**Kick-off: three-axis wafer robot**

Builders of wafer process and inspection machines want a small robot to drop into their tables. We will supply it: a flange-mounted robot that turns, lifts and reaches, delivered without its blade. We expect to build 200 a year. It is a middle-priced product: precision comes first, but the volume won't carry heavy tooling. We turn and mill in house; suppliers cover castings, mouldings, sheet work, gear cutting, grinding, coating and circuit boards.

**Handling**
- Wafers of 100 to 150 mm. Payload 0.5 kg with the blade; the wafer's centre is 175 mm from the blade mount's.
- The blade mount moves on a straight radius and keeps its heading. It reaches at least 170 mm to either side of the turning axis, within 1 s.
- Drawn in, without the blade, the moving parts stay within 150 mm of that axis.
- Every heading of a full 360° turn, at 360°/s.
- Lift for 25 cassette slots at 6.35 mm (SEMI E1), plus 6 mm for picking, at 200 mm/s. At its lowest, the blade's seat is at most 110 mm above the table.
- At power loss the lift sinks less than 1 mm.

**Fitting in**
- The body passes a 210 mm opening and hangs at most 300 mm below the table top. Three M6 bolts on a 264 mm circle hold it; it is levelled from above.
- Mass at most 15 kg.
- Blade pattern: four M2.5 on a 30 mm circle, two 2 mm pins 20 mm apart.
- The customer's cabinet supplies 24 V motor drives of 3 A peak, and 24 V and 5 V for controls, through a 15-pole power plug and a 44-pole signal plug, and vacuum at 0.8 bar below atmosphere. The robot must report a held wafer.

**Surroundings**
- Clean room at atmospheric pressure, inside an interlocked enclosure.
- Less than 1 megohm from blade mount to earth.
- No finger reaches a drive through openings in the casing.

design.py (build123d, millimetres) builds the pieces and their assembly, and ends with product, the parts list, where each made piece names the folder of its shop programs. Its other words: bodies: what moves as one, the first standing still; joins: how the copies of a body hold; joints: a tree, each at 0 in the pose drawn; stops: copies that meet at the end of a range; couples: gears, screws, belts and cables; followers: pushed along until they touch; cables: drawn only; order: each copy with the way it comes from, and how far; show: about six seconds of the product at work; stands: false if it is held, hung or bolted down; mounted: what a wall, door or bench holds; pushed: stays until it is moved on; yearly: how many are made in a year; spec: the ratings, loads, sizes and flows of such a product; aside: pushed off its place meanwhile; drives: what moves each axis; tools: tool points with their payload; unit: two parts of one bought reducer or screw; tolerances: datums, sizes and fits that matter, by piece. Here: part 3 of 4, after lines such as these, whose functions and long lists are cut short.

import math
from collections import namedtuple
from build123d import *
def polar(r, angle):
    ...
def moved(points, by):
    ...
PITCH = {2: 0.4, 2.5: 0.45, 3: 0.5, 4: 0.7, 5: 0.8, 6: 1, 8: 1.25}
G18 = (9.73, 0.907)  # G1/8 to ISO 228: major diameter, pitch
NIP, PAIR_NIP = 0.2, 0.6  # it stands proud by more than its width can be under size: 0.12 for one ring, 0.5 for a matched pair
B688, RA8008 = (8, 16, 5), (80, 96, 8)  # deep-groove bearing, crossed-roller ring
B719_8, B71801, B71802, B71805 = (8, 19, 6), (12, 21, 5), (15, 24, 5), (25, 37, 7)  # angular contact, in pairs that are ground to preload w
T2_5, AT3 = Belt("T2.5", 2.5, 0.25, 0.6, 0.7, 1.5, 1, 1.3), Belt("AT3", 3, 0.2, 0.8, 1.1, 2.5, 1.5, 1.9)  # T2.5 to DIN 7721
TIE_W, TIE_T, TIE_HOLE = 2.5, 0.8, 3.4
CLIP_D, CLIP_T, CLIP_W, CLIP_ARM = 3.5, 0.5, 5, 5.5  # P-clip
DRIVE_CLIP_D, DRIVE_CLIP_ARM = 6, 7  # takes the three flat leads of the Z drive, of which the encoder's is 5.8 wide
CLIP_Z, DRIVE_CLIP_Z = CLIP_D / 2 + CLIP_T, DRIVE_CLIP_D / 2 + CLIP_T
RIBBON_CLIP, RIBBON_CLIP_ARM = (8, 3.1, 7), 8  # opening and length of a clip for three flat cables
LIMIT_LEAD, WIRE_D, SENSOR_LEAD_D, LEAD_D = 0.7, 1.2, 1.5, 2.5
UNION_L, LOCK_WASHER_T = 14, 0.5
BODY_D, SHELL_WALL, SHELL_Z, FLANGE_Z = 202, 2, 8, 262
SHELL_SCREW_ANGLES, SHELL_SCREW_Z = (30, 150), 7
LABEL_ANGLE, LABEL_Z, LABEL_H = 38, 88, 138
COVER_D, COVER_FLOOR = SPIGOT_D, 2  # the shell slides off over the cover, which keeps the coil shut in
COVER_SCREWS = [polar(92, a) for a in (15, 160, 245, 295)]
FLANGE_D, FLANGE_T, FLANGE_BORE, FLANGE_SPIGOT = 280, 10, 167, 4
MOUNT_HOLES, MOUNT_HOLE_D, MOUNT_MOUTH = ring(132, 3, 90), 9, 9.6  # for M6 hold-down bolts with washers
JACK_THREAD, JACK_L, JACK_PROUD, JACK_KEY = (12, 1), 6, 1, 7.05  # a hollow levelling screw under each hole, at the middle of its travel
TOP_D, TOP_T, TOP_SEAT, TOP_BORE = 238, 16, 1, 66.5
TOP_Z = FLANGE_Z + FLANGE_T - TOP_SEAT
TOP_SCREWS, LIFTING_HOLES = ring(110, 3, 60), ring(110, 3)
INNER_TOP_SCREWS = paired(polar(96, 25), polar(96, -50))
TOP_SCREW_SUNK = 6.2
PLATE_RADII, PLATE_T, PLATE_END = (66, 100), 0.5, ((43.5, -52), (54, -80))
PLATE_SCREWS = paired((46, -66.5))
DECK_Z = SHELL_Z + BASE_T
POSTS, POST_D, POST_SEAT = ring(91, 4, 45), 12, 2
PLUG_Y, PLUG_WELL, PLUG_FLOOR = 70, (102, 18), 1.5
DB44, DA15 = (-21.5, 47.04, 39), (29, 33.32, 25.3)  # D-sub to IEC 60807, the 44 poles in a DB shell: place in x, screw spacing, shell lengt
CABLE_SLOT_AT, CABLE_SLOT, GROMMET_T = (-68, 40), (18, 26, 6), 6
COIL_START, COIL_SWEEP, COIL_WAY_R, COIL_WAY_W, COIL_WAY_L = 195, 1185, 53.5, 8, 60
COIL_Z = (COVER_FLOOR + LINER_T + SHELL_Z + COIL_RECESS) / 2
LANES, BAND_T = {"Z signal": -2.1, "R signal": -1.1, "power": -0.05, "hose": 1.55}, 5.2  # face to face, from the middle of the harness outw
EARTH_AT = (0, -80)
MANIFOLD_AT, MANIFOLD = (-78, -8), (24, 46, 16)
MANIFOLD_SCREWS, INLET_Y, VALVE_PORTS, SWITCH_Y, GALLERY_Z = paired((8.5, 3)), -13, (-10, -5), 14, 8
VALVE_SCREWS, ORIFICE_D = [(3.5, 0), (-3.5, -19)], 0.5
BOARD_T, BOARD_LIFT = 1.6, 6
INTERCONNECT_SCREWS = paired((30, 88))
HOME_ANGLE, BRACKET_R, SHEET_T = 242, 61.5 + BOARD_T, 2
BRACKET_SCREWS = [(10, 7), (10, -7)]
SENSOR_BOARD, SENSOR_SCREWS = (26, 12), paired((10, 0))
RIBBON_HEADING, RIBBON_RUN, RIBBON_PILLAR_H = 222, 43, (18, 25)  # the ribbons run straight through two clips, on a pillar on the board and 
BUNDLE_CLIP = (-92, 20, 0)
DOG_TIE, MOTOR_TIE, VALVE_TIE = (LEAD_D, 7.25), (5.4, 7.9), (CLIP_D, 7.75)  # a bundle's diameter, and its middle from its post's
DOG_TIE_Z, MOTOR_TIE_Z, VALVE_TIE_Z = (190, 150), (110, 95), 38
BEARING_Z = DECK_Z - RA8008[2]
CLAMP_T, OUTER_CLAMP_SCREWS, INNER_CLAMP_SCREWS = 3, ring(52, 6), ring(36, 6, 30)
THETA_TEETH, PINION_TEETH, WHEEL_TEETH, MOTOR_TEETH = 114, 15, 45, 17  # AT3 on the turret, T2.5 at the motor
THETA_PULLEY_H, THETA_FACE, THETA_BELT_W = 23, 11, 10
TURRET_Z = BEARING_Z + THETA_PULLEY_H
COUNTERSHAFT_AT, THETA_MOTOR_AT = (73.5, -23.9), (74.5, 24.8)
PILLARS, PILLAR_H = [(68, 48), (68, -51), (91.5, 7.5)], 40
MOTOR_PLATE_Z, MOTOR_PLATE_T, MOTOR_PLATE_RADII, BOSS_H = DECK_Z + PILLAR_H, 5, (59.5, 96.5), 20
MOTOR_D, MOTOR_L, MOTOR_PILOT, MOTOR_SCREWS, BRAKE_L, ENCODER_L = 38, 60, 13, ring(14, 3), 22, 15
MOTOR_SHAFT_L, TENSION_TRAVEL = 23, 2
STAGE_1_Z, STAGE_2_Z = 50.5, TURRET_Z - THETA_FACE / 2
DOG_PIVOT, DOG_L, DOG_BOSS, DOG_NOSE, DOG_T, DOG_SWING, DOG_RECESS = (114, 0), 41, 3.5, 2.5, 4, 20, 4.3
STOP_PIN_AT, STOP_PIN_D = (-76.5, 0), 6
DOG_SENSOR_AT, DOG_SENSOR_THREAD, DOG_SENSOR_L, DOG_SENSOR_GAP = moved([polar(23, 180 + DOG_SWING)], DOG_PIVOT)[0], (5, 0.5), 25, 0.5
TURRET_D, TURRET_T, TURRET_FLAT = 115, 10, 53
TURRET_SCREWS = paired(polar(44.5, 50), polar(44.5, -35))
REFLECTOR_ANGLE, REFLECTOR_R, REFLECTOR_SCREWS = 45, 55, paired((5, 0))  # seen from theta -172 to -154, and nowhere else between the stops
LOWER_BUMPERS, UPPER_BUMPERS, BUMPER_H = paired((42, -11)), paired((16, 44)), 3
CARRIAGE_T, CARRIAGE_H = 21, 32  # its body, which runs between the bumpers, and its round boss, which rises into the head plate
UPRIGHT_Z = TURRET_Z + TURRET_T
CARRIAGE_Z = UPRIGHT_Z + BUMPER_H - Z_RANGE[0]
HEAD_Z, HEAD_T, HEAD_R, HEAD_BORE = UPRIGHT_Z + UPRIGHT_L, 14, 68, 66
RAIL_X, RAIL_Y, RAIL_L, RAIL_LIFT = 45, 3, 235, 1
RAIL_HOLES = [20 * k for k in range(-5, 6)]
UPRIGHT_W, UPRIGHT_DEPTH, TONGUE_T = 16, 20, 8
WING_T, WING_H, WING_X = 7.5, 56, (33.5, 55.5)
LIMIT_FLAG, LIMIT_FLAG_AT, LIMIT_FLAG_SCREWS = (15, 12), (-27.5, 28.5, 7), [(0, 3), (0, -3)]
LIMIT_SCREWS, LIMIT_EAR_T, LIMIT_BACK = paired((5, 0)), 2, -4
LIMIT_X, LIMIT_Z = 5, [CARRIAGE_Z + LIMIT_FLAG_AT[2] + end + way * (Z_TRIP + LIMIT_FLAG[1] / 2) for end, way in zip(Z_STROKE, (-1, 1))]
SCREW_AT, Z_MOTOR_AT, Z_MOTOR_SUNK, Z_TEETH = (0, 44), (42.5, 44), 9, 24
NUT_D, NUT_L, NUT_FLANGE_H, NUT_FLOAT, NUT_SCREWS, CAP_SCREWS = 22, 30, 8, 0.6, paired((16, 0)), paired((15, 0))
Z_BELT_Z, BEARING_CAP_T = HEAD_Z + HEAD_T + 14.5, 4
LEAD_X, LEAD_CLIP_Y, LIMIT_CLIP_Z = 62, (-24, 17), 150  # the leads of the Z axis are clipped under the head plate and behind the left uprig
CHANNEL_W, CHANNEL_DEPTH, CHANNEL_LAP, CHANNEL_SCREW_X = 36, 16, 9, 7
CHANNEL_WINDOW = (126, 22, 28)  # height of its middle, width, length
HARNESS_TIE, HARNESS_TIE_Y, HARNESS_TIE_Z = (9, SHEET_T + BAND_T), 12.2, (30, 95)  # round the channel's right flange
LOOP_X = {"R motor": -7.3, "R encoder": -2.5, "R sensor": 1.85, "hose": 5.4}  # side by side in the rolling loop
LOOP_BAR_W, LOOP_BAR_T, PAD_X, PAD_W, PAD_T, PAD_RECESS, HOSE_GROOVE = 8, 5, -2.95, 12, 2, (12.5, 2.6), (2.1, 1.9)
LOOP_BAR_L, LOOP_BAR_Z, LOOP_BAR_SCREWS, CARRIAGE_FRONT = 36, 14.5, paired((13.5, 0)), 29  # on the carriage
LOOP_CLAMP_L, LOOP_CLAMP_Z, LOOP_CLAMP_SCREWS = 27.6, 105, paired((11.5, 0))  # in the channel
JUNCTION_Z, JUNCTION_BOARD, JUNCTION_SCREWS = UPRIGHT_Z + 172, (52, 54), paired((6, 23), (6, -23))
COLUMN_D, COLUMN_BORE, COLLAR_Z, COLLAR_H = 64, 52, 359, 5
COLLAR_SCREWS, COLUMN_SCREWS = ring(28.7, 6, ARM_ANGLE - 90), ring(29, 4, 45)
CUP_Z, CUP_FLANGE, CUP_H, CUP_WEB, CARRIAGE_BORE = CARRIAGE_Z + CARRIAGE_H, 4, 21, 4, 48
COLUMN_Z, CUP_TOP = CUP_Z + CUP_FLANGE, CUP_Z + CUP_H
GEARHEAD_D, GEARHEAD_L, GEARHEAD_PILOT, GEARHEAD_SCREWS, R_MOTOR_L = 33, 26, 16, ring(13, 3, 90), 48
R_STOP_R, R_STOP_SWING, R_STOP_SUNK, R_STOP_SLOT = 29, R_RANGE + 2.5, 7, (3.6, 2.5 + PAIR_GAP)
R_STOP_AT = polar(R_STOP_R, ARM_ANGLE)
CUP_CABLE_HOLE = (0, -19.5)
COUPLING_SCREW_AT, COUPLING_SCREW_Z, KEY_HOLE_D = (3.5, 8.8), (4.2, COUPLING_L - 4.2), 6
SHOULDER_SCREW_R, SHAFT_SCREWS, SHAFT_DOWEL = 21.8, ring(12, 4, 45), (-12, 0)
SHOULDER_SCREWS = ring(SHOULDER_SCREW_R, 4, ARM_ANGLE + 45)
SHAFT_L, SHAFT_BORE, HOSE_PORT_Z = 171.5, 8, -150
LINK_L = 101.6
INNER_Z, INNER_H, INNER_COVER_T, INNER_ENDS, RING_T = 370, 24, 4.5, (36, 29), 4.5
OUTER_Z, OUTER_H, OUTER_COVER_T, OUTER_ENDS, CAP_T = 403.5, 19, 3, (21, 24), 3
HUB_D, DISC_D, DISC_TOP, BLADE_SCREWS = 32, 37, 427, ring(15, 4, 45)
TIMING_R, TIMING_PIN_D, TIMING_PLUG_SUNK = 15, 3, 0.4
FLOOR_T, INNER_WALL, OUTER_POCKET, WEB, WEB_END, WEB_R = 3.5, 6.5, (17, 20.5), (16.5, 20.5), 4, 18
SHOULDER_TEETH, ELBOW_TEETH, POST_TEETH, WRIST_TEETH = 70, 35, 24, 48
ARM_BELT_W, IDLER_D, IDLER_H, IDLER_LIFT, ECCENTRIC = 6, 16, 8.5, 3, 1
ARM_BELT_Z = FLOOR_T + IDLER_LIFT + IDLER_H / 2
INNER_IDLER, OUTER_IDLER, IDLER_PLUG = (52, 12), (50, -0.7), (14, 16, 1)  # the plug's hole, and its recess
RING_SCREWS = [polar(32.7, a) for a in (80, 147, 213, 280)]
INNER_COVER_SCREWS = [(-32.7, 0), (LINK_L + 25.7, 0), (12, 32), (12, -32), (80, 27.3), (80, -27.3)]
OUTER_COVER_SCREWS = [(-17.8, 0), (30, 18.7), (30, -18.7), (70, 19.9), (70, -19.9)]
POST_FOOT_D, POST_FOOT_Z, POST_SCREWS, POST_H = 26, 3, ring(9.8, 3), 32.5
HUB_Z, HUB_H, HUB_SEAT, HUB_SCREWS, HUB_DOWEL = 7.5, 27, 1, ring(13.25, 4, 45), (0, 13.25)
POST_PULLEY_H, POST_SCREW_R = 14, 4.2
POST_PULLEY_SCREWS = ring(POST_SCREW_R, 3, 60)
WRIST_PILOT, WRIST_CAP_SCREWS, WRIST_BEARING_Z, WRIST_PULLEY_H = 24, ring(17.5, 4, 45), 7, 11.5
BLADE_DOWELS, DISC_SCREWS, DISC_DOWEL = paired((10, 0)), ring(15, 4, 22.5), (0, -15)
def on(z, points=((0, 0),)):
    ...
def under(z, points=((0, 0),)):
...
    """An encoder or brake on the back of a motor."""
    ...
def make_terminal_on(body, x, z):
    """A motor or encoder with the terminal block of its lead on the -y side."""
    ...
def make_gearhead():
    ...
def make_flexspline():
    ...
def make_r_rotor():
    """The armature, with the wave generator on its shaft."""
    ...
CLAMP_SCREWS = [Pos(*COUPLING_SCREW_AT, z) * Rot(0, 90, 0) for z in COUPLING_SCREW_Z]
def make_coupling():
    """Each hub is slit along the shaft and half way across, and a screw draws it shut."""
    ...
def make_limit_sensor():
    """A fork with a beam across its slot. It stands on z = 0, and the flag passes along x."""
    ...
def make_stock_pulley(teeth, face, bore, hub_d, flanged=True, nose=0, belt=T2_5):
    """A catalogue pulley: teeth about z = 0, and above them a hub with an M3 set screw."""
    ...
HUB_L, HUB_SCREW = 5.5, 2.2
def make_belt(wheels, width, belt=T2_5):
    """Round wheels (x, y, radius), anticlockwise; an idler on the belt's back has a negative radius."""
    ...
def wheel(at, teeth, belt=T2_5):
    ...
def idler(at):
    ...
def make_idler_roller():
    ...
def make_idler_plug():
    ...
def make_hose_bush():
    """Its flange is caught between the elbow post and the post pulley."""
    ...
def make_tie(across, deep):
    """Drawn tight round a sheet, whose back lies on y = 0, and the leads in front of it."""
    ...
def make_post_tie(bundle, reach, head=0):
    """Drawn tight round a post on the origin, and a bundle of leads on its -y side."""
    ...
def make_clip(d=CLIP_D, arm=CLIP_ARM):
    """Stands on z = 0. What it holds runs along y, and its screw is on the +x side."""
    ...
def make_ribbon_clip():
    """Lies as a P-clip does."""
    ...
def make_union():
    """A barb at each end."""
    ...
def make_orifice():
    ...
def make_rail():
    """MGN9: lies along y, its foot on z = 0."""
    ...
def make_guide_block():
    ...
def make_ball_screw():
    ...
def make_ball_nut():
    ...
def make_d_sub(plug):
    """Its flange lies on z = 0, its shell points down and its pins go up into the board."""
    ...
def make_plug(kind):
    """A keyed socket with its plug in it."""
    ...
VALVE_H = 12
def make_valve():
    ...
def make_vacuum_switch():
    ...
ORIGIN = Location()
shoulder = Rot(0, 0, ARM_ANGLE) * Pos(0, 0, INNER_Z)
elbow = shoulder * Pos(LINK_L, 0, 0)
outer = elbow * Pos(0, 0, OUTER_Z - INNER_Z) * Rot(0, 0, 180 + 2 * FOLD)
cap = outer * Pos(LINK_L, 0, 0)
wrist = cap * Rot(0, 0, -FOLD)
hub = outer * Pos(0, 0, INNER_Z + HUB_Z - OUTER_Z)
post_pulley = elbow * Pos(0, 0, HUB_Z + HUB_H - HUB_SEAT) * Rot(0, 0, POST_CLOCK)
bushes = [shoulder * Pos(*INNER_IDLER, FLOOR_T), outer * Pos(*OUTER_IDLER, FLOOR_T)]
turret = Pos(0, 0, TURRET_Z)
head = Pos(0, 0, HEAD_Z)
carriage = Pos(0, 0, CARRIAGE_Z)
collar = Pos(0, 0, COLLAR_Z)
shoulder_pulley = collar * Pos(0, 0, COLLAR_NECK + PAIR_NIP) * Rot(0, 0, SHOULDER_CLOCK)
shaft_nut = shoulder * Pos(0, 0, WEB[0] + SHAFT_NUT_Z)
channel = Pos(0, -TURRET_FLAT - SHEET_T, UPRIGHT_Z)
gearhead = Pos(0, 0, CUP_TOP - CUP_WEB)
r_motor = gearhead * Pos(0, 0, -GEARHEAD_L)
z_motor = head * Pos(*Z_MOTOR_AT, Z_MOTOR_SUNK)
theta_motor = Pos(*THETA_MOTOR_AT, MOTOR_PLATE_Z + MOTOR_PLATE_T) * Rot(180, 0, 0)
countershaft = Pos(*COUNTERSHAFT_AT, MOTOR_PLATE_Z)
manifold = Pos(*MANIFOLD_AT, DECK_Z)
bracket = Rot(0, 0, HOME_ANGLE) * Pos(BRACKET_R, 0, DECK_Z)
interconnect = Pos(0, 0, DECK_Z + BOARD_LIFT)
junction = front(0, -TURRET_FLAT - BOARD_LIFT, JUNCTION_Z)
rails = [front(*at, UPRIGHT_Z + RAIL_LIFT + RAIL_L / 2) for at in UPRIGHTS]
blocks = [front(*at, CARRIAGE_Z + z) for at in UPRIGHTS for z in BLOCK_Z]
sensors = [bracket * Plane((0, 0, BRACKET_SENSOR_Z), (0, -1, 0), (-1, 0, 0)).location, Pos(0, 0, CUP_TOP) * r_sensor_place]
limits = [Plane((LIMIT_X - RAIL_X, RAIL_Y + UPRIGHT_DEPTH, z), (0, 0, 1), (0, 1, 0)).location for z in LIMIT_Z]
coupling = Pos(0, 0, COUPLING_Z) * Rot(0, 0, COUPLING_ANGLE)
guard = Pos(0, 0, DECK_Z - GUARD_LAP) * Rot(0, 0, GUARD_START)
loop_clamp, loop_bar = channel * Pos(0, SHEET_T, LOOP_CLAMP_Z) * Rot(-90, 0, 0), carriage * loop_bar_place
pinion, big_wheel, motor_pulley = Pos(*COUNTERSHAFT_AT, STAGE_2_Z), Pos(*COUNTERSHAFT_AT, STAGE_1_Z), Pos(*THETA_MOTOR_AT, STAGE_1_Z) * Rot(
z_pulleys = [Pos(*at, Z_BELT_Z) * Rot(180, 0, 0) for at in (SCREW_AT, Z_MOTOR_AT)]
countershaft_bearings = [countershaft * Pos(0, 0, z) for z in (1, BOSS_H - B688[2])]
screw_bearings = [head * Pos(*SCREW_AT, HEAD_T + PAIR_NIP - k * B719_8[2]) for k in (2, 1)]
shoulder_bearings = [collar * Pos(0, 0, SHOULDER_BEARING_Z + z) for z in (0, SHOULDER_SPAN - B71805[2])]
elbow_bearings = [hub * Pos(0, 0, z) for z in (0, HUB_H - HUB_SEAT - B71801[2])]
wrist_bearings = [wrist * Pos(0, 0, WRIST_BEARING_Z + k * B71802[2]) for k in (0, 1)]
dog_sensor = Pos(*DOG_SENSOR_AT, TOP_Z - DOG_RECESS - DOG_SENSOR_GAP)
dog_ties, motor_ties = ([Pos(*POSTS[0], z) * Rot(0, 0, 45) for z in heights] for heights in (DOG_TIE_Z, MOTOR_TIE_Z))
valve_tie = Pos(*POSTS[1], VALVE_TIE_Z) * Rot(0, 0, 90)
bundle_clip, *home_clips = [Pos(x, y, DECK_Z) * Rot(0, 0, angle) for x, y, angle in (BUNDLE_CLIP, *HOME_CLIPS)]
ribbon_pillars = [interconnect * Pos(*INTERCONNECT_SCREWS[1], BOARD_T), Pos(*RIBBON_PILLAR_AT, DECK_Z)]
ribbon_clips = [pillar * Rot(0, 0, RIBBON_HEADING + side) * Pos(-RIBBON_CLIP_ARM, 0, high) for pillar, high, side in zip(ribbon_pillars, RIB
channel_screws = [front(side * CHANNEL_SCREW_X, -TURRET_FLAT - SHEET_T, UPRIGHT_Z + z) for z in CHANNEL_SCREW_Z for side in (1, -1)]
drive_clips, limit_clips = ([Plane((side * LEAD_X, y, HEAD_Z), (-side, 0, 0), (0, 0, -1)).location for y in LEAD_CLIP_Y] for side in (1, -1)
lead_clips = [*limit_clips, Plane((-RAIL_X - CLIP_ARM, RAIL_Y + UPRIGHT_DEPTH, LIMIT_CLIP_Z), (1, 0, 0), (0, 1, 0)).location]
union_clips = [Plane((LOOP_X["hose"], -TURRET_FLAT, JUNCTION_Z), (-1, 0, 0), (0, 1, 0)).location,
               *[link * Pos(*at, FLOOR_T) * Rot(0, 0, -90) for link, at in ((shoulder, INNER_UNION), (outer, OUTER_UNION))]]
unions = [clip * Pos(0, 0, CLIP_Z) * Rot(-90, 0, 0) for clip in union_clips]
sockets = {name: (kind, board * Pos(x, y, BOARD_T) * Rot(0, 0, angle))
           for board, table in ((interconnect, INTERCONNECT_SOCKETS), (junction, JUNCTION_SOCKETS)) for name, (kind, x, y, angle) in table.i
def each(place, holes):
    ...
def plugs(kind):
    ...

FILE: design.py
SCREWS = {  # head, thread, length, places; all go in with a medium threadlocker
    "Cover screw": ("sunk", 4, 16, under(0, COVER_SCREWS)),
    "Earth screw": ("button", 4, 8, under(SHELL_Z - LOCK_WASHER_T, [EARTH_AT])),
    "Shell screw": ("sunk", 2.5, 8, [radial(BODY_D / 2, a, SHELL_Z + SHELL_SCREW_Z) for a in SHELL_SCREW_ANGLES]),
    "Post screw": ("cap", 6, 16, under(SHELL_Z + 6.5, POSTS) + on(TOP_Z - 6.5, POSTS)),
    "Guard screw": ("sunk", 2, 6, each(guard, GUARD_SCREWS)),
    "Top screw": ("cap", 6, 18, on(TOP_Z + TOP_T - TOP_SCREW_SUNK, TOP_SCREWS)),
    "Inner top screw": ("cap", 4, 16, on(TOP_Z + TOP_T - TOP_SCREW_SUNK, INNER_TOP_SCREWS)),
    "Plate screw": ("button", 2, 4, on(TOP_Z + TOP_T + PLATE_T, PLATE_SCREWS)),
    "Clamp screw": ("sunk", 3, 8, on(DECK_Z + CLAMP_T, OUTER_CLAMP_SCREWS) + under(BEARING_Z - CLAMP_T, INNER_CLAMP_SCREWS)),
    "Pillar screw": ("cap", 4, 12, on(MOTOR_PLATE_Z + MOTOR_PLATE_T, PILLARS)),
    "Motor screw": ("cap", 3, 10, each(theta_motor, on(MOTOR_PLATE_T, MOTOR_SCREWS)) + each(z_motor, on(HEAD_T - Z_MOTOR_SUNK, MOTOR_SCREWS))),
    "Set screw": ("set", 3, 4, [*[place * radial(r, 0, THETA_FACE / 2 + HUB_L - HUB_SCREW) for place, r in ((pinion, 7.5), (big_wheel, 7.5), (motor_pulley, 6.5))],
                                *[place * radial(6.5, 0, 3.5 + HUB_L - HUB_SCREW) for place in z_pulleys], radial(7.5, 270, CUP_TOP + 1 + FLAG_SCREW_Z)]),
    "Coupling screw": ("cap", 3, 10, each(coupling, CLAMP_SCREWS)),
    "Key plug": ("set", KEY_HOLE_D, 6, [Pos(0, 0, COLUMN_Z) * hole * Pos(0, 0, -0.2) for hole in KEY_HOLES]),
    "Locking screw": ("set", 3, 6, [shaft_nut * nut_lock_place]),
    "Manifold screw": ("cap", 3, 22, each(manifold, on(MANIFOLD[2], MANIFOLD_SCREWS))),
    "Valve screw": ("cap", 2, 16, each(manifold, on(MANIFOLD[2] + VALVE_H, VALVE_SCREWS))),
    "Bracket screw": ("cap", 3, 8, each(bracket, on(SHEET_T, BRACKET_SCREWS))),
    "Sensor screw": ("cap", 2, 5, [board * hole for board in sensors for hole in on(BOARD_T, SENSOR_SCREWS)]),
    "Limit screw": ("cap", 2, 5, [limit * hole for limit in limits for hole in on(LIMIT_EAR_T, LIMIT_SCREWS)]),
    "Board screw": ("button", 3, 5, each(interconnect, on(BOARD_T, INTERCONNECT_SCREWS[:1])) + each(junction, on(BOARD_T, JUNCTION_SCREWS))),
    "Ribbon clip screw": ("button", 3, 6, [clip * Pos(RIBBON_CLIP_ARM, 0, 2 * TIE_T) for clip in ribbon_clips]),
    "Turret screw": ("cap", 4, 12, on(UPRIGHT_Z - 4.5, TURRET_SCREWS)),
    "Foot screw": ("cap", 4, 14, under(TURRET_Z + 4.5, FOOT_HOLES)),
    "Head screw": ("cap", 3, 20, on(HEAD_Z + HEAD_T, HEAD_HOLES)),
    "Clip screw": ("cap", 2, 4, [clip * Pos(CLIP_ARM, 0, 2 * CLIP_T) for clip in lead_clips + union_clips + [bundle_clip] + home_clips + drive_clips]),
    "Reflector screw": ("sunk", 2, 5, each(turret * reflector_place, on(REFLECTOR[2], REFLECTOR_SCREWS))),
    "Rail screw": ("cap", 3, 8, [rail * hole for rail in rails for hole in on(3, [(0, y) for y in RAIL_HOLES])]),
    "Block screw": ("cap", 3, 10, [carriage * front(x, WING_Y - WING_T, z) for x, z in CARRIAGE_SCREWS]),
    "Nut screw": ("cap", 4, 12, each(carriage, under(4.2 - NUT_FLANGE_H, moved(NUT_SCREWS, SCREW_AT)))),
    "Bearing cap screw": ("sunk", 3, 10, each(head, on(HEAD_T + PAIR_NIP + BEARING_CAP_T, moved(CAP_SCREWS, SCREW_AT)))),

    "Flag screw": ("cap", 2, 5, each(carriage * limit_flag_place, on(SHEET_T, LIMIT_FLAG_SCREWS))),
    "Loop bar screw": ("sunk", 3, 10, each(loop_bar, on(LOOP_BAR_T, LOOP_BAR_SCREWS))),
    "Loop clamp screw": ("button", 2.5, 6, each(loop_clamp, under(-SHEET_T, LOOP_CLAMP_SCREWS))),
    "Channel screw": ("button", 3, 8, [washer * Pos(0, 0, LOCK_WASHER_T) for washer in channel_screws]),
    "Column screw": ("cap", 3, 25, each(carriage, under(COLUMN_SCREW_SUNK, COLUMN_SCREWS))),
    "Gearhead screw": ("sunk", 3, 8, on(CUP_TOP, GEARHEAD_SCREWS)),
    "Collar screw": ("cap", 2.5, 8, each(collar, on(COLLAR_H - 2.7, COLLAR_SCREWS))),
    "Shoulder pulley screw": ("cap", 3, 12, on(shoulder_pulley.position.Z + SHOULDER_FACE - SHOULDER_SCREW_SUNK, SHOULDER_SCREWS)),
    "Shaft screw": ("sunk", 3, 8, each(shoulder, on(WEB[1], SHAFT_SCREWS))),
    "Ring screw": ("sunk", 2.5, 10, each(shoulder, under(-RING_T, RING_SCREWS))),
    "Elbow post screw": ("sunk", 3, 6, each(elbow, under(0, POST_SCREWS))),
    "Idler screw": ("button", 2.5, 16, [bush * Pos(ECCENTRIC, 0, BUSH_TOP) for bush in bushes]),
    "Inner cover screw": ("sunk", 2.5, 10, each(shoulder, on(INNER_H + INNER_COVER_T, INNER_COVER_SCREWS))),
    "Hub screw": ("sunk", 2.5, 8, each(outer, on(FLOOR_T, HUB_SCREWS))),
    "Post pulley screw": ("cap", 2, 14, each(post_pulley, on(POST_PULLEY_H - POST_SCREW_SUNK, POST_PULLEY_SCREWS))),
    "Wrist cap screw": ("sunk", 2.5, 6, each(cap, under(-CAP_T, WRIST_CAP_SCREWS))),
    "Timing plug": ("button", 2.5, 4, each(cap, under(TIMING_PLUG_SUNK - CAP_T, [(0, TIMING_R)]))),
    "Outer cover screw": ("sunk", 2, 8, each(outer, on(OUTER_H + OUTER_COVER_T, OUTER_COVER_SCREWS))),
    "Disc screw": ("sunk", 2, 10, each(wrist, on(DISC_TOP - OUTER_Z, DISC_SCREWS))),
    "Blade screw": ("cap", 2.5, 8, each(wrist, on(DISC_TOP - OUTER_Z, BLADE_SCREWS))),
}


def screws(name):
    kind, m, length, places = SCREWS[name]
    return each_of(make_screw(m, length, kind), places)


def each_of(shape, places):
    return [place * shape for place in places]


if __name__ == "__main__":
    assembly = Compound(children=[
        Pos(0, 0, SHELL_Z) * make_base_plate(),  # Base plate-1
        Pos(*CABLE_SLOT_AT, DECK_Z - GROMMET_T) * make_grommet(),  # Grommet-1
        ORIGIN * make_bottom_cover(),  # Bottom cover-1
        Pos(0, 0, COVER_FLOOR) * make_coil_liner(),  # Coil liner-1
        Pos(*EARTH_AT, SHELL_Z - LOCK_WASHER_T) * make_turned(tube(4.3, 8, LOCK_WASHER_T, 0.05)),  # Earth washer-1
        Pos(0, 0, SHELL_Z) * make_shell(),  # Shell-1
        Pos(0, 0, LABEL_Z) * Rot(0, 0, -90 - LABEL_ANGLE / 2) * make_label(),  # Warning label-1
        *each_of(make_post(), on(DECK_Z - POST_SEAT, POSTS)),  # Post
        Pos(0, 0, FLANGE_Z) * make_flange(),  # Flange-1
        *each_of(make_levelling_screw(), on(FLANGE_Z - JACK_PROUD, MOUNT_HOLES)),  # Levelling screw
        Pos(0, 0, TOP_Z) * make_top_plate(),  # Top plate-1
        Pos(0, 0, TOP_Z + TOP_T) * make_data_plate(),  # Data plate-1
        Pos(*DOG_PIVOT, TOP_Z - DOG_RECESS) * make_stop_dog(),  # Stop dog-1
        Pos(*DOG_PIVOT, TOP_Z - 8.5) * make_dowel(3, 8),  # Dog pivot-1
        dog_sensor * make_turned([(0, -DOG_SENSOR_L), (DOG_SENSOR_THREAD[0], -DOG_SENSOR_L, 0.3), (DOG_SENSOR_THREAD[0], 0, 0.3), (0, 0)]),  # Dog sensor-1
        Pos(*DOG_SENSOR_AT, FLANGE_Z - FLANGE_SPIGOT - 2.5) * make_hex(8, 2.5, bore=(DOG_SENSOR_THREAD[0], 2.5)),  # Sensor nut-1
        *each_of(make_post_tie(*DOG_TIE), dog_ties),  # Post tie
        *each_of(make_post_tie(*MOTOR_TIE), motor_ties),  # Motor tie
        valve_tie * make_post_tie(*VALVE_TIE, head=70),  # Valve tie-1
        *each_of(make_clip(SENSOR_LEAD_D), home_clips),  # Home clip
        ribbon_pillars[0] * make_hex(5.5, RIBBON_PILLAR_H[0], (3, 5), (3, 6)),  # Board pillar-1
        ribbon_pillars[1] * make_hex(5.5, RIBBON_PILLAR_H[1], (3, 6), (3, 6)),  # Deck pillar-1
        *each_of(make_ribbon_clip(), ribbon_clips),  # Ribbon clip
        guard * make_belt_guard(),  # Belt guard-1
        Pos(0, 0, BEARING_Z) * make_outer_ring(RA8008),  # Main bearing outer-1
        Pos(0, 0, BEARING_Z) * make_inner_ring(RA8008),  # Main bearing inner-1
        Pos(0, 0, DECK_Z) * make_outer_clamp(),  # Outer clamp-1
        Pos(0, 0, BEARING_Z) * Rot(180, 0, 0) * make_inner_clamp(),  # Inner clamp-1
        Rot(0, 0, COIL_START + COIL_SWEEP) * Pos(COIL_END_R, 0, BEARING_Z - CLAMP_T) * make_drum_grommet(),  # Drum grommet-1
        Pos(0, 0, BEARING_Z) * make_theta_pulley(),  # Theta pulley-1
        *each_of(make_hex(7, PILLAR_H, (4, 7), (4, 9)), on(DECK_Z, PILLARS)),  # Pillar
        Pos(0, 0, MOTOR_PLATE_Z) * make_motor_plate(),  # Motor plate-1
        *each_of(make_outer_ring(B688), countershaft_bearings),  # Countershaft bearing outer
        *each_of(make_inner_ring(B688), countershaft_bearings),  # Countershaft bearing inner
        countershaft_bearings[0] * Pos(0, 0, B688[2]) * make_countershaft_spacer(),  # Countershaft spacer-1
        countershaft * Pos(0, 0, BOSS_H) * make_countershaft(),  # Countershaft-1
        pinion * make_stock_pulley(PINION_TEETH, THETA_FACE, 8, 16, belt=AT3),  # Theta pinion-1
        big_wheel * make_stock_pulley(WHEEL_TEETH, THETA_FACE, 8, 16, flanged=False, nose=1.5),  # Countershaft wheel-1
        motor_pulley * make_stock_pulley(MOTOR_TEETH, THETA_FACE, 6, 13),  # Motor pulley-1
        theta_motor * make_motor(MOTOR_D, MOTOR_L, MOTOR_PILOT),  # Theta motor-1
        theta_motor * Rot(0, 0, 180) * make_rotor(MOTOR_D, MOTOR_L, MOTOR_SHAFT_L),  # Theta rotor-1
        theta_motor * Pos(0, 0, -MOTOR_L) * make_rear_unit(32, ENCODER_L),  # Theta encoder-1
        Pos(0, 0, STAGE_1_Z) * make_belt([wheel(COUNTERSHAFT_AT, WHEEL_TEETH), wheel(THETA_MOTOR_AT, MOTOR_TEETH)], THETA_BELT_W),  # First theta belt-1
        Pos(0, 0, STAGE_2_Z) * make_belt([wheel((0, 0), THETA_TEETH, AT3), wheel(COUNTERSHAFT_AT, PINION_TEETH, AT3)], THETA_BELT_W, AT3),  # Second theta belt-1
        manifold * make_manifold(),  # Manifold-1
        manifold * Pos(0, VALVE_PORTS[1], MANIFOLD[2] - 0.5) * make_orifice(),  # Orifice-1
        manifold * Pos(0, 0, MANIFOLD[2]) * make_valve(),  # Vacuum valve-1
        manifold * Pos(0, SWITCH_Y, MANIFOLD[2]) * make_vacuum_switch(),  # Vacuum switch-1
        manifold * under(0, [(0, INLET_Y)])[0] * make_hex(13, 14, (G18[0], 6), (4, 20)),  # Inlet fitting-1
        manifold * Pos(0, MANIFOLD[1] / 2, GALLERY_Z) * Rot(-90, 0, 0) * make_hex(5.5, 7, (3, 3), (2, 10)),  # Hose fitting-1
        bracket * make_sensor_bracket(),  # Sensor bracket-1
        *each_of(make_sensor_board(), sensors),  # Sensor board
        *each_of(make_plug("SH3"), [board * Pos(*SENSOR_SOCKET, BOARD_T) for board in sensors]),  # Plug SH3
        interconnect * make_interconnect_board(),  # Interconnect board-1
        *each_of(make_hex(5.5, BOARD_LIFT, (3, 6), (3, 4.5)), on(DECK_Z, INTERCONNECT_SCREWS)),  # Board spacer
        Pos(DB44[0], PLUG_Y, DECK_Z) * make_d_sub(DB44),  # Signal connector-1
        Pos(DA15[0], PLUG_Y, DECK_Z) * make_d_sub(DA15),  # Power connector-1
        *each_of(make_hex(4.75, 4.8, (3, 5.5), (2.8, 4)), under(DECK_Z - PLUG_FLOOR, JACK_SCREWS)),  # Jack screw
        *plugs("XH2"),  # Plug XH2
        *plugs("XH3"),  # Plug XH3
        *plugs("XH7"),  # Plug XH7
        *plugs("PH2"),  # Plug PH2
        *plugs("PH3"),  # Plug PH3
        *plugs("PH4"),  # Plug PH4
        *plugs("PH9"),  # Plug PH9
        *plugs("PH12"),  # Plug PH12
        turret * make_turret_base(),  # Turret base-1
        turret * reflector_place * make_reflector(),  # Reflector-1
        *each_of(make_upright(), on(UPRIGHT_Z, UPRIGHTS)),  # Upright
        *each_of(make_dowel(3, 10), on(UPRIGHT_Z - 5, FOOT_DOWELS) + on(HEAD_Z - 5, HEAD_DOWELS)),  # Upright dowel
        *each_of(make_limit_sensor(), limits),  # Limit sensor
        *each_of(make_rail(), rails),  # Guide rail
        *each_of(make_guide_block(), blocks),  # Guide block
        *each_of(make_turned([(0, 0), (8, 0), (6.7, BUMPER_H), (0, BUMPER_H)]), on(UPRIGHT_Z, LOWER_BUMPERS) + under(HEAD_Z, UPPER_BUMPERS)),  # Bumper
        head * make_head_plate(),  # Head plate-1
        head * Pos(*STOP_PIN_AT, 3.5) * make_dowel(STOP_PIN_D, 20),  # Theta stop pin-1
        channel * make_channel(),  # Cable channel-1
        *each_of(make_tie(*HARNESS_TIE), [channel * Pos(CHANNEL_W / 2, HARNESS_TIE_Y, z) * Rot(0, 0, 90) for z in HARNESS_TIE_Z]),  # Harness tie
        *each_of(make_turned(tube(3.2, 6, LOCK_WASHER_T, 0.05)), channel_screws),  # Channel washer
        *each_of(make_clip(), lead_clips + union_clips + [bundle_clip]),  # Clip
        *each_of(make_clip(DRIVE_CLIP_D, DRIVE_CLIP_ARM), [clip * Pos(CLIP_ARM - DRIVE_CLIP_ARM, 0) for clip in drive_clips]),  # Drive clip
        *each_of(make_union(), unions),  # Hose union
        loop_clamp * make_loop_clamp(),  # Loop clamp-1
        *each_of(make_loop_pad(), [bar * Pos(PAD_X, 0, PAD_RECESS[1] - PAD_T) for bar in (loop_clamp, loop_bar)]),  # Loop pad
        *each_of(make_turned(tube(3, 4.2, BOARD_LIFT, 0.1)), each(junction, on(-BOARD_LIFT, JUNCTION_SCREWS))),  # Standoff
        junction * make_junction_board(),  # Junction board-1
        Pos(*SCREW_AT, UPRIGHT_Z) * make_ball_screw(),  # Ball screw-1
        carriage * Pos(*SCREW_AT) * make_ball_nut(),  # Ball nut-1
        *each_of(make_outer_ring(B719_8), screw_bearings),  # Screw bearing outer
        *each_of(make_inner_ring(B719_8), screw_bearings),  # Screw bearing inner
        head * Pos(*SCREW_AT, HEAD_T + PAIR_NIP) * make_bearing_cap(),  # Bearing cap-1
        head * Pos(*SCREW_AT, HEAD_T + PAIR_NIP) * make_hex(13, 4, bore=(8, 4)),  # Lock nut-1
        z_pulleys[0] * make_stock_pulley(Z_TEETH, 7, 6, 13),  # Z pulley-1
        z_pulleys[1] * make_stock_pulley(Z_TEETH, 7, 6, 13, flanged=False),  # Z motor pulley-1
        Pos(0, 0, Z_BELT_Z) * make_belt([wheel(SCREW_AT, Z_TEETH), wheel(Z_MOTOR_AT, Z_TEETH)], 6),  # Z belt-1
        z_motor * make_motor(MOTOR_D, MOTOR_L, MOTOR_PILOT),  # Z motor-1
        z_motor * make_rotor(MOTOR_D, MOTOR_L, MOTOR_SHAFT_L),  # Z rotor-1
        z_motor * Pos(0, 0, -MOTOR_L) * make_rear_unit(37, BRAKE_L),  # Z brake-1
        z_motor * Pos(0, 0, -MOTOR_L - BRAKE_L) * make_rear_unit(32, ENCODER_L),  # Z encoder-1
        carriage * make_carriage(),  # Carriage-1
        carriage * limit_flag_place * make_limit_flag(),  # Limit flag-1
        loop_bar * make_loop_bar(),  # Loop bar-1
        Pos(0, 0, CUP_Z) * make_reducer_cup(),  # Reducer cup-1
        gearhead * make_gearhead(),  # R gearhead-1
        gearhead * make_flexspline(),  # R flexspline-1
        r_motor * make_terminal_on(make_motor(32, R_MOTOR_L), LOOP_X["R motor"], 8 - R_MOTOR_L),  # R motor-1
        r_motor * make_r_rotor(),  # R rotor-1
        r_motor * Pos(0, 0, -R_MOTOR_L) * make_terminal_on(make_rear_unit(30, ENCODER_L), LOOP_X["R encoder"], -4),  # R encoder-1
        Pos(0, 0, CUP_TOP + 1) * make_r_flag(),  # R flag-1
        coupling * make_coupling(),  # Coupling-1
        Pos(0, 0, COLUMN_Z) * make_column(),  # Column-1
        collar * Pos(*R_STOP_AT, -R_STOP_SUNK) * make_dowel(3, 16),  # R stop pin-1
        collar * make_collar(),  # Collar-1
        *each_of(make_outer_ring(B71805), shoulder_bearings),  # Shoulder bearing outer
        *each_of(make_inner_ring(B71805), shoulder_bearings),  # Shoulder bearing inner
        shoulder_bearings[0] * Pos(0, 0, B71805[2]) * make_shoulder_spacer(),  # Shoulder spacer-1
        shoulder_bearings[0] * Pos(0, 0, B71805[2]) * make_shoulder_sleeve(),  # Shoulder sleeve-1
        shoulder_pulley * make_shoulder_pulley(),  # Shoulder pulley-1
        shoulder * Pos(0, 0, WEB[0]) * make_r_shaft(),  # R shaft-1
        shaft_nut * make_shaft_nut(),  # Shaft nut-1
        shoulder * Pos(*SHAFT_DOWEL, WEB[0] - 4.5) * make_dowel(3, 8),  # Shaft dowel-1
        shoulder * make_inner_link(),  # Inner link-1
        shoulder * make_shoulder_ring(),  # Shoulder ring-1
        shoulder * Pos(0, 0, INNER_H) * make_inner_cover(),  # Inner cover-1
        shoulder * Pos(*INNER_IDLER, INNER_H + INNER_COVER_T) * make_idler_plug(),  # Idler plug-1
        shoulder * Pos(0, 0, ARM_BELT_Z) * make_belt([wheel((0, 0), SHOULDER_TEETH), wheel((LINK_L, 0), ELBOW_TEETH), idler(INNER_IDLER)], ARM_BELT_W),  # Inner belt-1
        *each_of(make_idler_bush(), bushes),  # Idler bush
        *each_of(make_turned(tube(6, 9, IDLER_H)), [bush * Pos(0, 0, IDLER_LIFT) for bush in bushes]),  # Idler race
        *each_of(make_idler_roller(), [bush * Pos(0, 0, IDLER_LIFT) for bush in bushes]),  # Idler roller
        *each_of(make_turned(tube(6.2, 10, IDLER_LIFT)), bushes),  # Idler spacer
        elbow * Pos(0, 0, POST_FOOT_Z) * make_elbow_post(),  # Elbow post-1
        *each_of(make_outer_ring(B71801), elbow_bearings),  # Elbow bearing outer
        *each_of(make_inner_ring(B71801), elbow_bearings),  # Elbow bearing inner
        hub * Pos(0, 0, B71801[2]) * make_elbow_spacer(),  # Elbow spacer-1
        hub * Pos(0, 0, B71801[2]) * make_elbow_sleeve(),  # Elbow sleeve-1
        hub * make_elbow_hub(),  # Elbow hub-1
        hub * Pos(*HUB_DOWEL, HUB_H - 3.7) * make_dowel(2.5, 6),  # Hub dowel-1
        post_pulley * make_post_pulley(),  # Post pulley-1
        elbow * Pos(0, 0, POST_FOOT_Z + POST_H) * make_hose_bush(),  # Hose bush-1
        outer * make_outer_link(),  # Outer link-1
        outer * Pos(0, 0, OUTER_H) * make_outer_cover(),  # Outer cover-1
        outer * Pos(0, 0, ARM_BELT_Z) * make_belt([wheel((0, 0), POST_TEETH), wheel((LINK_L, 0), WRIST_TEETH), idler(OUTER_IDLER)], ARM_BELT_W),  # Outer belt-1
        cap * make_wrist_cap(),  # Wrist cap-1
        cap * wrist_port * Pos(0, 0, -4) * make_turned(tube(2.4, WRIST_PORT_D - 0.05, 5, 0.05)),  # Hose sleeve-1
        *each_of(make_outer_ring(B71802), wrist_bearings),  # Wrist bearing outer
        *each_of(make_inner_ring(B71802), wrist_bearings),  # Wrist bearing inner
        cap * Pos(0, 0, WRIST_TOP) * make_wrist_retainer(),  # Wrist retainer-1
        wrist * Pos(0, 0, WRIST_BEARING_Z) * make_wrist_pulley(),  # Wrist pulley-1
        wrist * Pos(0, 0, DISC_Z - OUTER_Z) * make_wrist_disc(),  # Wrist disc-1
        wrist * Pos(*DISC_DOWEL, DISC_Z - OUTER_Z - 3.5) * make_dowel(2.5, 6),  # Disc dowel-1
        *screws("Cover screw"),  # Cover screw
        *screws("Earth screw"),  # Earth screw
        *screws("Shell screw"),  # Shell screw
        *screws("Post screw"),  # Post screw
        *screws("Guard screw"),  # Guard screw
        *screws("Top screw"),  # Top screw
        *screws("Inner top screw"),  # Inner top screw
        *screws("Plate screw"),  # Plate screw
        *screws("Clamp screw"),  # Clamp screw
        *screws("Pillar screw"),  # Pillar screw
        *screws("Motor screw"),  # Motor screw
        *screws("Set screw"),  # Set screw
        *screws("Coupling screw"),  # Coupling screw
        *screws("Key plug"),  # Key plug
        *screws("Locking screw"),  # Locking screw
        *screws("Manifold screw"),  # Manifold screw
        *screws("Valve screw"),  # Valve screw
        *screws("Bracket screw"),  # Bracket screw
        *screws("Sensor screw"),  # Sensor screw
        *screws("Limit screw"),  # Limit screw
        *screws("Board screw"),  # Board screw
        *screws("Ribbon clip screw"),  # Ribbon clip screw
        *screws("Turret screw"),  # Turret screw
        *screws("Foot screw"),  # Foot screw
        *screws("Head screw"),  # Head screw
        *screws("Clip screw"),  # Clip screw
        *screws("Reflector screw"),  # Reflector screw
        *screws("Rail screw"),  # Rail screw
        *screws("Block screw"),  # Block screw
        *screws("Nut screw"),  # Nut screw
        *screws("Bearing cap screw"),  # Bearing cap screw
        *screws("Flag screw"),  # Flag screw
        *screws("Loop bar screw"),  # Loop bar screw
        *screws("Loop clamp screw"),  # Loop clamp screw
        *screws("Channel screw"),  # Channel screw
        *screws("Column screw"),  # Column screw
        *screws("Gearhead screw"),  # Gearhead screw
        *screws("Collar screw"),  # Collar screw
        *screws("Shoulder pulley screw"),  # Shoulder pulley screw
        *screws("Shaft screw"),  # Shaft screw
        *screws("Ring screw"),  # Ring screw
        *screws("Elbow post screw"),  # Elbow post screw
        *screws("Idler screw"),  # Idler screw
        *screws("Inner cover screw"),  # Inner cover screw
        *screws("Hub screw"),  # Hub screw
        *screws("Post pulley screw"),  # Post pulley screw
        *screws("Wrist cap screw"),  # Wrist cap screw
        *screws("Timing plug"),  # Timing plug
        *screws("Outer cover screw"),  # Outer cover screw
        *screws("Disc screw"),  # Disc screw
        *screws("Blade screw"),  # Blade screw
    ])


# ---- Lists for the product
def some(name, *numbers):
    return [f"{name}-{k}" for k in numbers]


def one(*names):
    return [f"{name}-1" for name in names]


def both(*names):
    return [copy for name in names for copy in some(name, 1, 2)]


def every(*names):
    return [f"{name}-{k + 1}" for name in names for k in range(len(SCREWS[name][3]))]


def made(name, finish, material="aluminium 6061-T6", **more):
    return {name: {"folder": name.lower().replace(" ", "_"), "material": material, "finish": finish, **more}}


def bought(name, what, finish="stainless steel", **more):
    return {name: {"bought": what, "finish": finish, **more}}


def thread(d, places, depth, male=False, pitch=None):
    return [{"male": male, "d": d, "pitch": pitch or PITCH[d], "from": list(place.position), "to": list((place * Pos(0, 0, -depth)).position)} for place in places]


def bearing(name, what, **more):
    return {**bought(f"{name} outer", what, **more), **bought(f"{name} inner", what)}


def matched(name, code, sizes):
    return bearing(name, "angular-contact ball bearing {}, {} x {} x {}, class P4, matched back to back with light preload, conductive grease".format(code, *sizes))


def bearing_seat(nominal, limits, less, z):
    """The tolerance of a seat that is drawn so much less than its nominal size."""
    return {"features": [{"at": [(nominal - less) / 2, 0, z], "size": [round(limit + less, 3) for limit in limits], "ra": 0.8}]}


def stock_pulley(name, teeth, face, bore, hub_d, kind=T2_5):
    return bought(name, f"zero-backlash timing pulley {kind.name}, {teeth} teeth, bore {bore}", "aluminium", material="aluminium 6061-T6",
                  threads=thread(3, [radial(hub_d / 2, 0, face / 2 + HUB_L - HUB_SCREW)], (hub_d - bore) / 2))


def belt(name, length, width, kind=T2_5):
    return bought(name, f"antistatic timing belt {width} {kind.name}/{length}, polyurethane with steel cords", "#8a7f62 plastic", material="TPU")


def put(copies, way=(0, 0, 1), travel=40, **more):
    return {"put": copies, "from": list(way), "travel": travel, **more}


def drive_in(name, *numbers, travel=None):
    """Steps that put the screws of that name in along their axes."""
    _, _, length, places = SCREWS[name]
    ways = {}
    for k in numbers or range(1, len(places) + 1):
        ways.setdefault(tuple(round(v, 6) for v in places[k - 1].z_axis.direction), []).append(f"{name}-{k}")
    return [put(copies, way, travel or length + 10) for way, copies in ways.items()]


def wound(name):
    return {"put": one(name), "in_place": "wound"}  # the belts are endless, and are slipped over their pulleys with the tensioner slack


def tied(copies):
    return {"put": copies, "in_place": "tied"}


def group(name, *steps):
    return {"group": name, "steps": list(steps)}

def facing(angle):
    return *polar(1, angle), 0


def clipped_union(number, way=(0, 0, 1)):
    """Steps that slide a union into its clip and screw the clip down."""
    clip = number + len(lead_clips)
    return [group(f"union {number}", {"put": some("Clip", clip)}, put(some("Hose union", number), unions[number - 1].z_axis.direction)), put([f"@union {number}"], way), *drive_in("Clip screw", clip)]


def hinge(name, on_body, moves, place, swing=None):
    return {"name": name, "type": "hinge", "on": on_body, "moves": moves, "at": list(place.position), "axis": [0, 0, 1], **({"range": swing} if swing else {})}


def legs(body, *points, place=ORIGIN):
    return [(body, (place * Pos(*p)).position) for p in points]


def cable(d, finish, corners, widest=40):
    """A lead along straight legs (body, corner), each corner rounded as widely as its legs allow."""
    points = [p for _, p in corners]
    ways = [(b - a).normalized() for a, b in zip(points, points[1:])]
    sharp = [0, *(math.tan(math.radians(a.get_angle(b)) / 2) for a, b in zip(ways, ways[1:])), 0]
    room = [(b - a).length / max(s + t, 1e-6) for a, b, s, t in zip(points, points[1:], sharp, sharp[1:])]
    through = [(corners[0][0], points[0], ways[0])]
    for k in range(1, len(points) - 1):
        reach = min(room[k - 1], room[k], widest) * sharp[k]
        through += [(corners[k][0], points[k] - ways[k - 1] * reach, ways[k - 1]), (corners[k][0], points[k] + ways[k] * reach, ways[k])]
    through.append((corners[-1][0], points[-1], ways[-1]))
    through = [p for p, before in zip(through, [None, *through]) if not before or (p[1] - before[1]).length > 0.3]
    return {"d": d, "finish": finish, "through": [[body, [round(v, 2) for v in at], [round(v, 3) for v in way]] for body, at, way in through]}


def out_of(socket, reach):
    """The back of a plug, and the first corner of its lead."""
    kind, place = sockets[socket]
    return legs("frame" if socket in INTERCONNECT_SOCKETS else "turret", (0, 0, PLUGS[kind][2]), (0, 0, PLUGS[kind][2] + reach), place=place)


def beside(corners, offset):
    """The corners of one lead of a bundle. offset is square to the first leg, and turns with each bend."""
    ways = [(b - a).normalized() for (_, a), (_, b) in zip(corners, corners[1:])]
    out, offset = [], Vector(offset)
    for (body, corner), a, b in zip(corners, ways[:1] + ways, ways + ways[-1:]):
        mitre = offset - a * (offset.dot(a + b) / a.dot(a + b))
        out.append((body, corner + mitre))
        offset = mitre - b * mitre.dot(b)
    return out


def along_deck(socket, reach, x, z):
    """In the bundle of small leads: through the clip behind the manifold, round the grommet, up the second post, and over to its plug."""
    (side, y, _), high, post = BUNDLE_CLIP, DECK_Z + CLIP_Z, (valve_tie * Pos(0, -VALVE_TIE[1])).position
    way = beside(legs("frame", *[(*at, high) for at in ((side, y - 3), (side, y + 7), (-76, 52), (post.X, 52), (post.X, post.Y))], post + Vector(0, 0, 2)), (x, 0, z))
    plug = out_of(socket, reach)[::-1]
    return way + legs("frame", (way[-1][1].X, way[-1][1].Y, plug[0][1].Z)) + plug


def behind_manifold(y, high, x, z):
    """From the top of valve or switch down to the bundle."""
    out, y, high = BUNDLE_CLIP[0] + x, MANIFOLD_AT[1] + y, DECK_Z + MANIFOLD[2] + high
    return legs("frame", (MANIFOLD_AT[0], y, high), (MANIFOLD_AT[0], y, high + 8), (out, y, high + 8), (out, y, DECK_Z + CLIP_Z + z))


def down_post(socket, angle):
    """One of the three leads that are tied to the first post: through the ties, round the post and down to its plug."""
    ties = legs("frame", *[(0, -MOTOR_TIE[1], z - MOTOR_TIE_Z[0]) for z in (MOTOR_TIE_Z[0] + 2, MOTOR_TIE_Z[1] - 11)], place=motor_ties[0])
    return beside(ties + legs("frame", (62, 50, 77), (50, 60, 70)), polar(LEAD_D / math.sqrt(3), angle)) + out_of(socket, 17)[::-1]


def from_theta_drive(socket, angle, r, z):
    way = down_post(socket, angle)
    top = Vector(way[0][1].X, way[0][1].Y, z)
    axis = Vector(*THETA_MOTOR_AT, z)
    return cable(LEAD_D, GREY, legs("frame", axis + (top - axis).normalized() * r, top) + way, 20)


def coil(name):
    """Down through the grommet and along the way in, round the chamber to the drum, and up through the main bearing and along the channel's flange."""
    lane, steps = LANES[name], 42
    start, widen = (coil_entry * Pos(lane, 0)).position, 1 / math.cos(math.radians(COIL_SWEEP / steps / 2))
    turns = [(*polar((COIL_WAY_R + (COIL_END_R - COIL_WAY_R) * k / steps + lane) * widen, COIL_START + COIL_SWEEP * k / steps), COIL_Z) for k in range(1, steps)]
    end, x = polar(COIL_END_R + lane, COIL_START + COIL_SWEEP), CHANNEL_W / 2 - SHEET_T - BAND_T / 2 + lane
    return (legs("frame", *[(start.X, start.Y, z) for z in (DECK_Z + GALLERY_Z, DECK_Z + 0.5, DECK_Z - GROMMET_T - 0.4, COIL_Z)], (*polar(COIL_WAY_R + lane, COIL_START), COIL_Z), *turns[:steps // 2])
            + legs("turret", *turns[steps // 2:], *[(*end, z) for z in (COIL_Z, BEARING_Z - 0.5, DECK_Z, 27)], *[(x, RISER_Y, z) for z in (58, RISER_TOP - 4, RISER_TOP)]))


def through_coil(d, finish, name, reach):
    """From the interconnect board to the junction board. Its cores fan out to the plug from the first clip, and it is folded once at each end of the coil, where it stands on edge."""
    high, way, end = TIE_T + BAND_T / 2 + LANES[name], coil(name), out_of(f"{name} in", reach)[::-1]
    clips = legs("frame", (0, -9, high), (0, 4, high), place=ribbon_clips[0]) + legs("frame", (0, 4, high), (0, -4, high), place=ribbon_clips[1])
    start = out_of(f"turret {name}", clips[0][1].Z - out_of(f"turret {name}", 0)[0][1].Z)
    over, x = Vector(way[0][1].X, way[0][1].Y, clips[-1][1].Z), way[-1][1].X - 4
    return cable(d, finish, start + clips + [("frame", over)] + way
                 + legs("turret", (x, RISER_Y, WINDOW_Z - 10), (x, RISER_Y, WINDOW_Z), (x, end[0][1].Y, WINDOW_Z), (end[0][1].X, end[0][1].Y, 196)) + end, 60)


def loop(name, d):
    """The rolling loop: from the clamp down the channel's web, and up the carriage's front under its bar."""
    x = LOOP_X[name]
    return (legs("turret", *[(x, d / 2 - TURRET_FLAT, z) for z in (UPRIGHT_Z + LOOP_CLAMP_Z + LOOP_BAR_W, LOOP_Z)])
            + legs("column", *[(x, -d / 2 - CARRIAGE_FRONT, z) for z in (LOOP_Z, CARRIAGE_Z + LOOP_BAR_Z + LOOP_BAR_W / 2)]))


def to_loop(name, d):
    start, x = out_of(name, 3.6), LOOP_X[name]
    return start + legs("turret", (x, start[1][1].Y, WINDOW_Z + 8), (x, d / 2 - TURRET_FLAT, WINDOW_Z + 8)) + loop(name, d)


def to_r_drive(name, d, z):
    x, top = LOOP_X[name], CARRIAGE_Z + CARRIAGE_T + 5
    return cable(d, GREY, to_loop(name, d) + legs("column", (x, -d / 2 - CARRIAGE_FRONT, top), (x, -19.2, top), (x, -19.2, z)))


def to_cup(name, d, x):
    """From the carriage's bar through its way, and up beside the gearhead."""
    return legs("column", (LOOP_X[name], -d / 2 - CARRIAGE_FRONT, CARRIAGE_Z + CARRIAGE_T + 4), (x, CUP_CABLE_HOLE[1], CUP_Z - 5.5))


def under_head(name, side, lane, drop=CLIP_Z):
    """From the junction board through the two clips on one side."""
    start, x, z = out_of(name, 4.5), side * (LEAD_X + lane), HEAD_Z - drop
    corner = start[1][1]
    return start + legs("turret", (side * 27, corner.Y + 1.5, corner.Z), *[(x, y, z) for y in (LEAD_CLIP_Y[0] - 9, LEAD_CLIP_Y[0], LEAD_CLIP_Y[1] + 3)])


def to_z_drive(name, d, lane, r, z):
    down, end = (Vector(Z_MOTOR_AT) + Vector(polar(reach, 6 * lane - 45)) for reach in (27, r))
    out = lane + DRIVE_CLIP_ARM - CLIP_ARM
    return cable(d, GREY, under_head(name, 1, out, DRIVE_CLIP_Z) + legs("turret", (LEAD_X + out, 25, HEAD_Z - DRIVE_CLIP_Z), (down.X, down.Y, z), (end.X, end.Y, z)), 12)


def to_limit(name, lane, sensor):
    x, y = -RAIL_X - CLIP_ARM - lane, RAIL_Y + UPRIGHT_DEPTH + CLIP_Z + lane
    end = legs("turret", (0, x + RAIL_X - LIMIT_X, CLIP_Z), (0, LIMIT_BACK, CLIP_Z), place=sensor)
    return cable(LIMIT_LEAD, GREY, under_head(name, -1, lane) + legs("turret", (-LEAD_X - lane, y, HEAD_Z - CLIP_Z), (x, y, HEAD_Z - CLIP_Z)) + end, 12)


def union_end(body, number, end, reach):
    """A point on the line of a union, and the tip of its barb."""
    return legs(body, (0, 0, end * (UNION_L / 2 + reach)), (0, 0, end * UNION_L / 2), place=unions[number])


RISER_Y, RISER_TOP, WINDOW_Z = HARNESS_TIE_Y - TURRET_FLAT - SHEET_T, UPRIGHT_Z + HARNESS_TIE_Z[1] + 6, UPRIGHT_Z + CHANNEL_WINDOW[0]
LOOP_Z, HOME_LEAD_Z = 87, CLIP_T + SENSOR_LEAD_D / 2  # the loop rolls at 11.5 radius: 10 times the thickest ribbon
BLACK, CLEAR, STEEL, GREY, HOSE = "#17171a anodised aluminium", "aluminium", "stainless steel", "grey rubber", "black rubber"
MATT, SHEET = "matt black paint", "aluminium 5052-H32"  # black anodising would look bright to the infrared home sensor
THETA_MOTOR = "DC servo motor 24 V 50 W, 38 mm, with 500-line RS-422 encoder"
Z_MOTOR = "DC servo motor 24 V 50 W, 38 mm, with spring-applied brake 24 V 0.3 N m and 500-line RS-422 encoder"
R_ACTUATOR = "DC servo actuator 24 V 20 W, 33 mm, with strain wave reducer 50:1 and 500-line RS-422 encoder"
BALL_SCREW, GUIDE, IDLER = "ball screw 12 x 5, preloaded, ends machined", "miniature linear guide MGN9C, preloaded, two blocks on a rail of 235", "flanged idler pulley 16 x 8.5, bore 6, with ball bearing"
STANDARDS = {"cap": "ISO4762", "button": "ISO7380", "sunk": "ISO10642", "set": "ISO4026"}
SOCKET_COPY = {name: f"Plug {kind}-{[k for k, _ in list(sockets.values())[:n + 1]].count(kind)}" for n, (name, (kind, _)) in enumerate(sockets.items())}
FIXED_PLUGS, TURRET_PLUGS = [SOCKET_COPY[name] for name in INTERCONNECT_SOCKETS], [SOCKET_COPY[name] for name in JUNCTION_SOCKETS]
BELOW, FRONT, BACK = (0, 0, -1), (0, -1, 0), (0, 1, 0)
UNDER_BLOCKS = [k + 1 for k, place in enumerate(SCREWS["Rail screw"][3]) if -5 < place.position.Z - CARRIAGE_Z < WING_H + 5]
HOSE_Z, wrist_port_way = SHAFT_Z + HOSE_PORT_Z, tuple((cap * wrist_port).z_axis.direction)

product = {
    "name": "Three-axis wafer robot",
    "yearly": 200,
    "pieces": {
        **made("Bottom cover", "white anodised"), **made("Coil liner", "white plastic", "acetal (POM)"), **made("Shell", BLACK), **made("Top plate", BLACK), **made("Data plate", "brass", "brass C260"),
        **made("Flange", BLACK, threads=thread(JACK_THREAD[0], under(0, MOUNT_HOLES), JACK_L + 0.5, False, JACK_THREAD[1])),
        **made("Base plate", CLEAR), **made("Post", STEEL, "stainless steel 303"), **made("Manifold", CLEAR), **made("Sensor bracket", CLEAR, SHEET),
        **made("Outer clamp", CLEAR), **made("Inner clamp", CLEAR), **made("Drum grommet", "black rubber", "rubber NBR"), **made("Theta pulley", CLEAR), **made("Motor plate", CLEAR),
        **made("Countershaft", STEEL, "stainless steel 303"), **made("Countershaft spacer", CLEAR), **made("Stop dog", STEEL, "stainless steel 304"),
        **made("Turret base", MATT), **made("Reflector", CLEAR, SHEET), **made("Upright", CLEAR), **made("Head plate", CLEAR), **made("Grommet", "black rubber", "rubber NBR"),
        **made("Bearing cap", STEEL, "stainless steel 304"), **made("Cable channel", MATT, SHEET), **made("Carriage", CLEAR), **made("Limit flag", CLEAR, SHEET), **made("Loop bar", CLEAR),
        **made("Loop clamp", CLEAR), **made("Loop pad", "black rubber", "rubber NBR"), **made("Belt guard", BLACK, SHEET),
        **made("Levelling screw", STEEL, "stainless steel 303", threads=thread(JACK_THREAD[0], on(JACK_L), JACK_L, True, JACK_THREAD[1])),
        **made("Reducer cup", CLEAR), **made("R flag", CLEAR), **made("Column", "polished stainless steel", "stainless steel 304"), **made("Collar", BLACK),
        **made("Shoulder spacer", STEEL, "stainless steel 303"), **made("Shoulder sleeve", STEEL, "stainless steel 303"), **made("Shoulder pulley", CLEAR),
        **made("R shaft", STEEL, "stainless steel 303", threads=thread(SHAFT_THREAD[0], on(SHAFT_NUT_Z + 1), 11, True, SHAFT_THREAD[1])),
        **made("Shaft nut", "brass", "brass C360", threads=thread(SHAFT_THREAD[0], on(0), SHAFT_NUT_H, False, SHAFT_THREAD[1])),
        **made("Inner link", BLACK), **made("Inner cover", BLACK), **made("Shoulder ring", BLACK), **made("Elbow post", STEEL, "stainless steel 303"),
        **made("Elbow hub", BLACK), **made("Elbow spacer", STEEL, "stainless steel 303"), **made("Elbow sleeve", STEEL, "stainless steel 303"),
        **made("Post pulley", CLEAR), **made("Idler bush", STEEL, "stainless steel 303"),
        **made("Outer link", BLACK), **made("Outer cover", BLACK), **made("Wrist cap", BLACK, threads=thread(RETAINER_THREAD[0], on(WRIST_TOP - PAIR_NIP), RETAINER_L + 1.5, False, RETAINER_THREAD[1])),
        **made("Wrist retainer", STEEL, "stainless steel 303", threads=thread(RETAINER_THREAD[0], on(-1.5), RETAINER_L - 1.5, True, RETAINER_THREAD[1])),
        **made("Wrist pulley", CLEAR), **made("Wrist disc", STEEL, "stainless steel 303"),
        **made("Interconnect board", "green", "FR4"), **made("Junction board", "green", "FR4"), **made("Sensor board", "green", "FR4"),
        **bought("Warning label", "self-adhesive polyester label 67 x 138", "white plastic", material="PET"),
        **bought("Dog pivot", "ISO2338 3x8"), **bought("Upright dowel", "ISO2338 3x10"), **bought("Shaft dowel", "ISO2338 3x8"), **bought("Hub dowel", "ISO2338 2.5x6"), **bought("Disc dowel", "ISO2338 2.5x6"),
        **bought("Theta stop pin", "hardened dowel pin ISO 8734 6 x 20", material="bearing steel 100Cr6"), **bought("R stop pin", "hardened dowel pin ISO 8734 3 x 16", material="bearing steel 100Cr6"),
        **bought("Lock nut", "self-locking bearing nut M8 x 1", threads=thread(8, on(4), 4, False, 1)), **bought("Standoff", "STANDOFF M3x6"),
        **{name: {"bought": "cable tie 2.5 x 100", "finish": "white plastic", "material": "PA6"} for name in ("Harness tie", "Post tie", "Motor tie", "Valve tie")},
        **bought("Clip", "P-clip 3.5 x 5 for M2"), **bought("Home clip", "P-clip 1.5 x 5 for M2"), **bought("Ribbon clip", "nylon flat cable clip 8 x 3 for M3", "white plastic", material="PA6"),
        **bought("Drive clip", "P-clip 6 x 5 for M2"), **bought("Hose union", "straight barbed union for 2 x 1.2 tube"),
        **bought("Limit sensor", "slotted photoelectric sensor 5 V 15 mA, slot 5, with amplifier, NPN output on while lit, with lead", "black plastic", material="PC", grams=3),
        **{name: {"bought": f"hexagon spacer M3 x {high}, male-female", "finish": STEEL, "threads": thread(3, on(0), stud, True) + thread(3, on(high), 6)}
           for name, high, stud in zip(("Board pillar", "Deck pillar"), RIBBON_PILLAR_H, (5, 6))},
        **bought("Earth washer", "serrated lock washer DIN 6798 A 4.3"), **bought("Channel washer", "serrated lock washer DIN 6798 A 3.2"),
        **bought("Idler plug", "push-in hole plug 14, flat head", "black plastic", material="LDPE"),
        **bought("Orifice", "restrictor screw M3 x 3, orifice 0.5", "brass", threads=thread(3, on(0), 3, True)),
        **bought("Dog sensor", "inductive proximity switch M5 x 0.5, 24 V, range 1.5", grams=4, threads=thread(DOG_SENSOR_THREAD[0], on(0), DOG_SENSOR_L, True, DOG_SENSOR_THREAD[1])),
        **bought("Sensor nut", "ISO4035 M5x0.5"),
        **bought("Idler spacer", "spacer sleeve 6.2 x 10 x 3"), **bought("Bumper", "self-adhesive urethane bumper 8 x 3", "black rubber", material="TPU"),
        **bought("Hose bush", "nylon flanged bush 3 x 3.55 x 12", "white plastic", material="PA6"), **bought("Hose sleeve", "nylon sleeve 2.4 x 2.75 x 5", "white plastic", material="PA6"),
        **bought("Pillar", "hexagon spacer M4 x 40, male-female", threads=thread(4, on(0), 7, True) + thread(4, on(PILLAR_H), 9)),
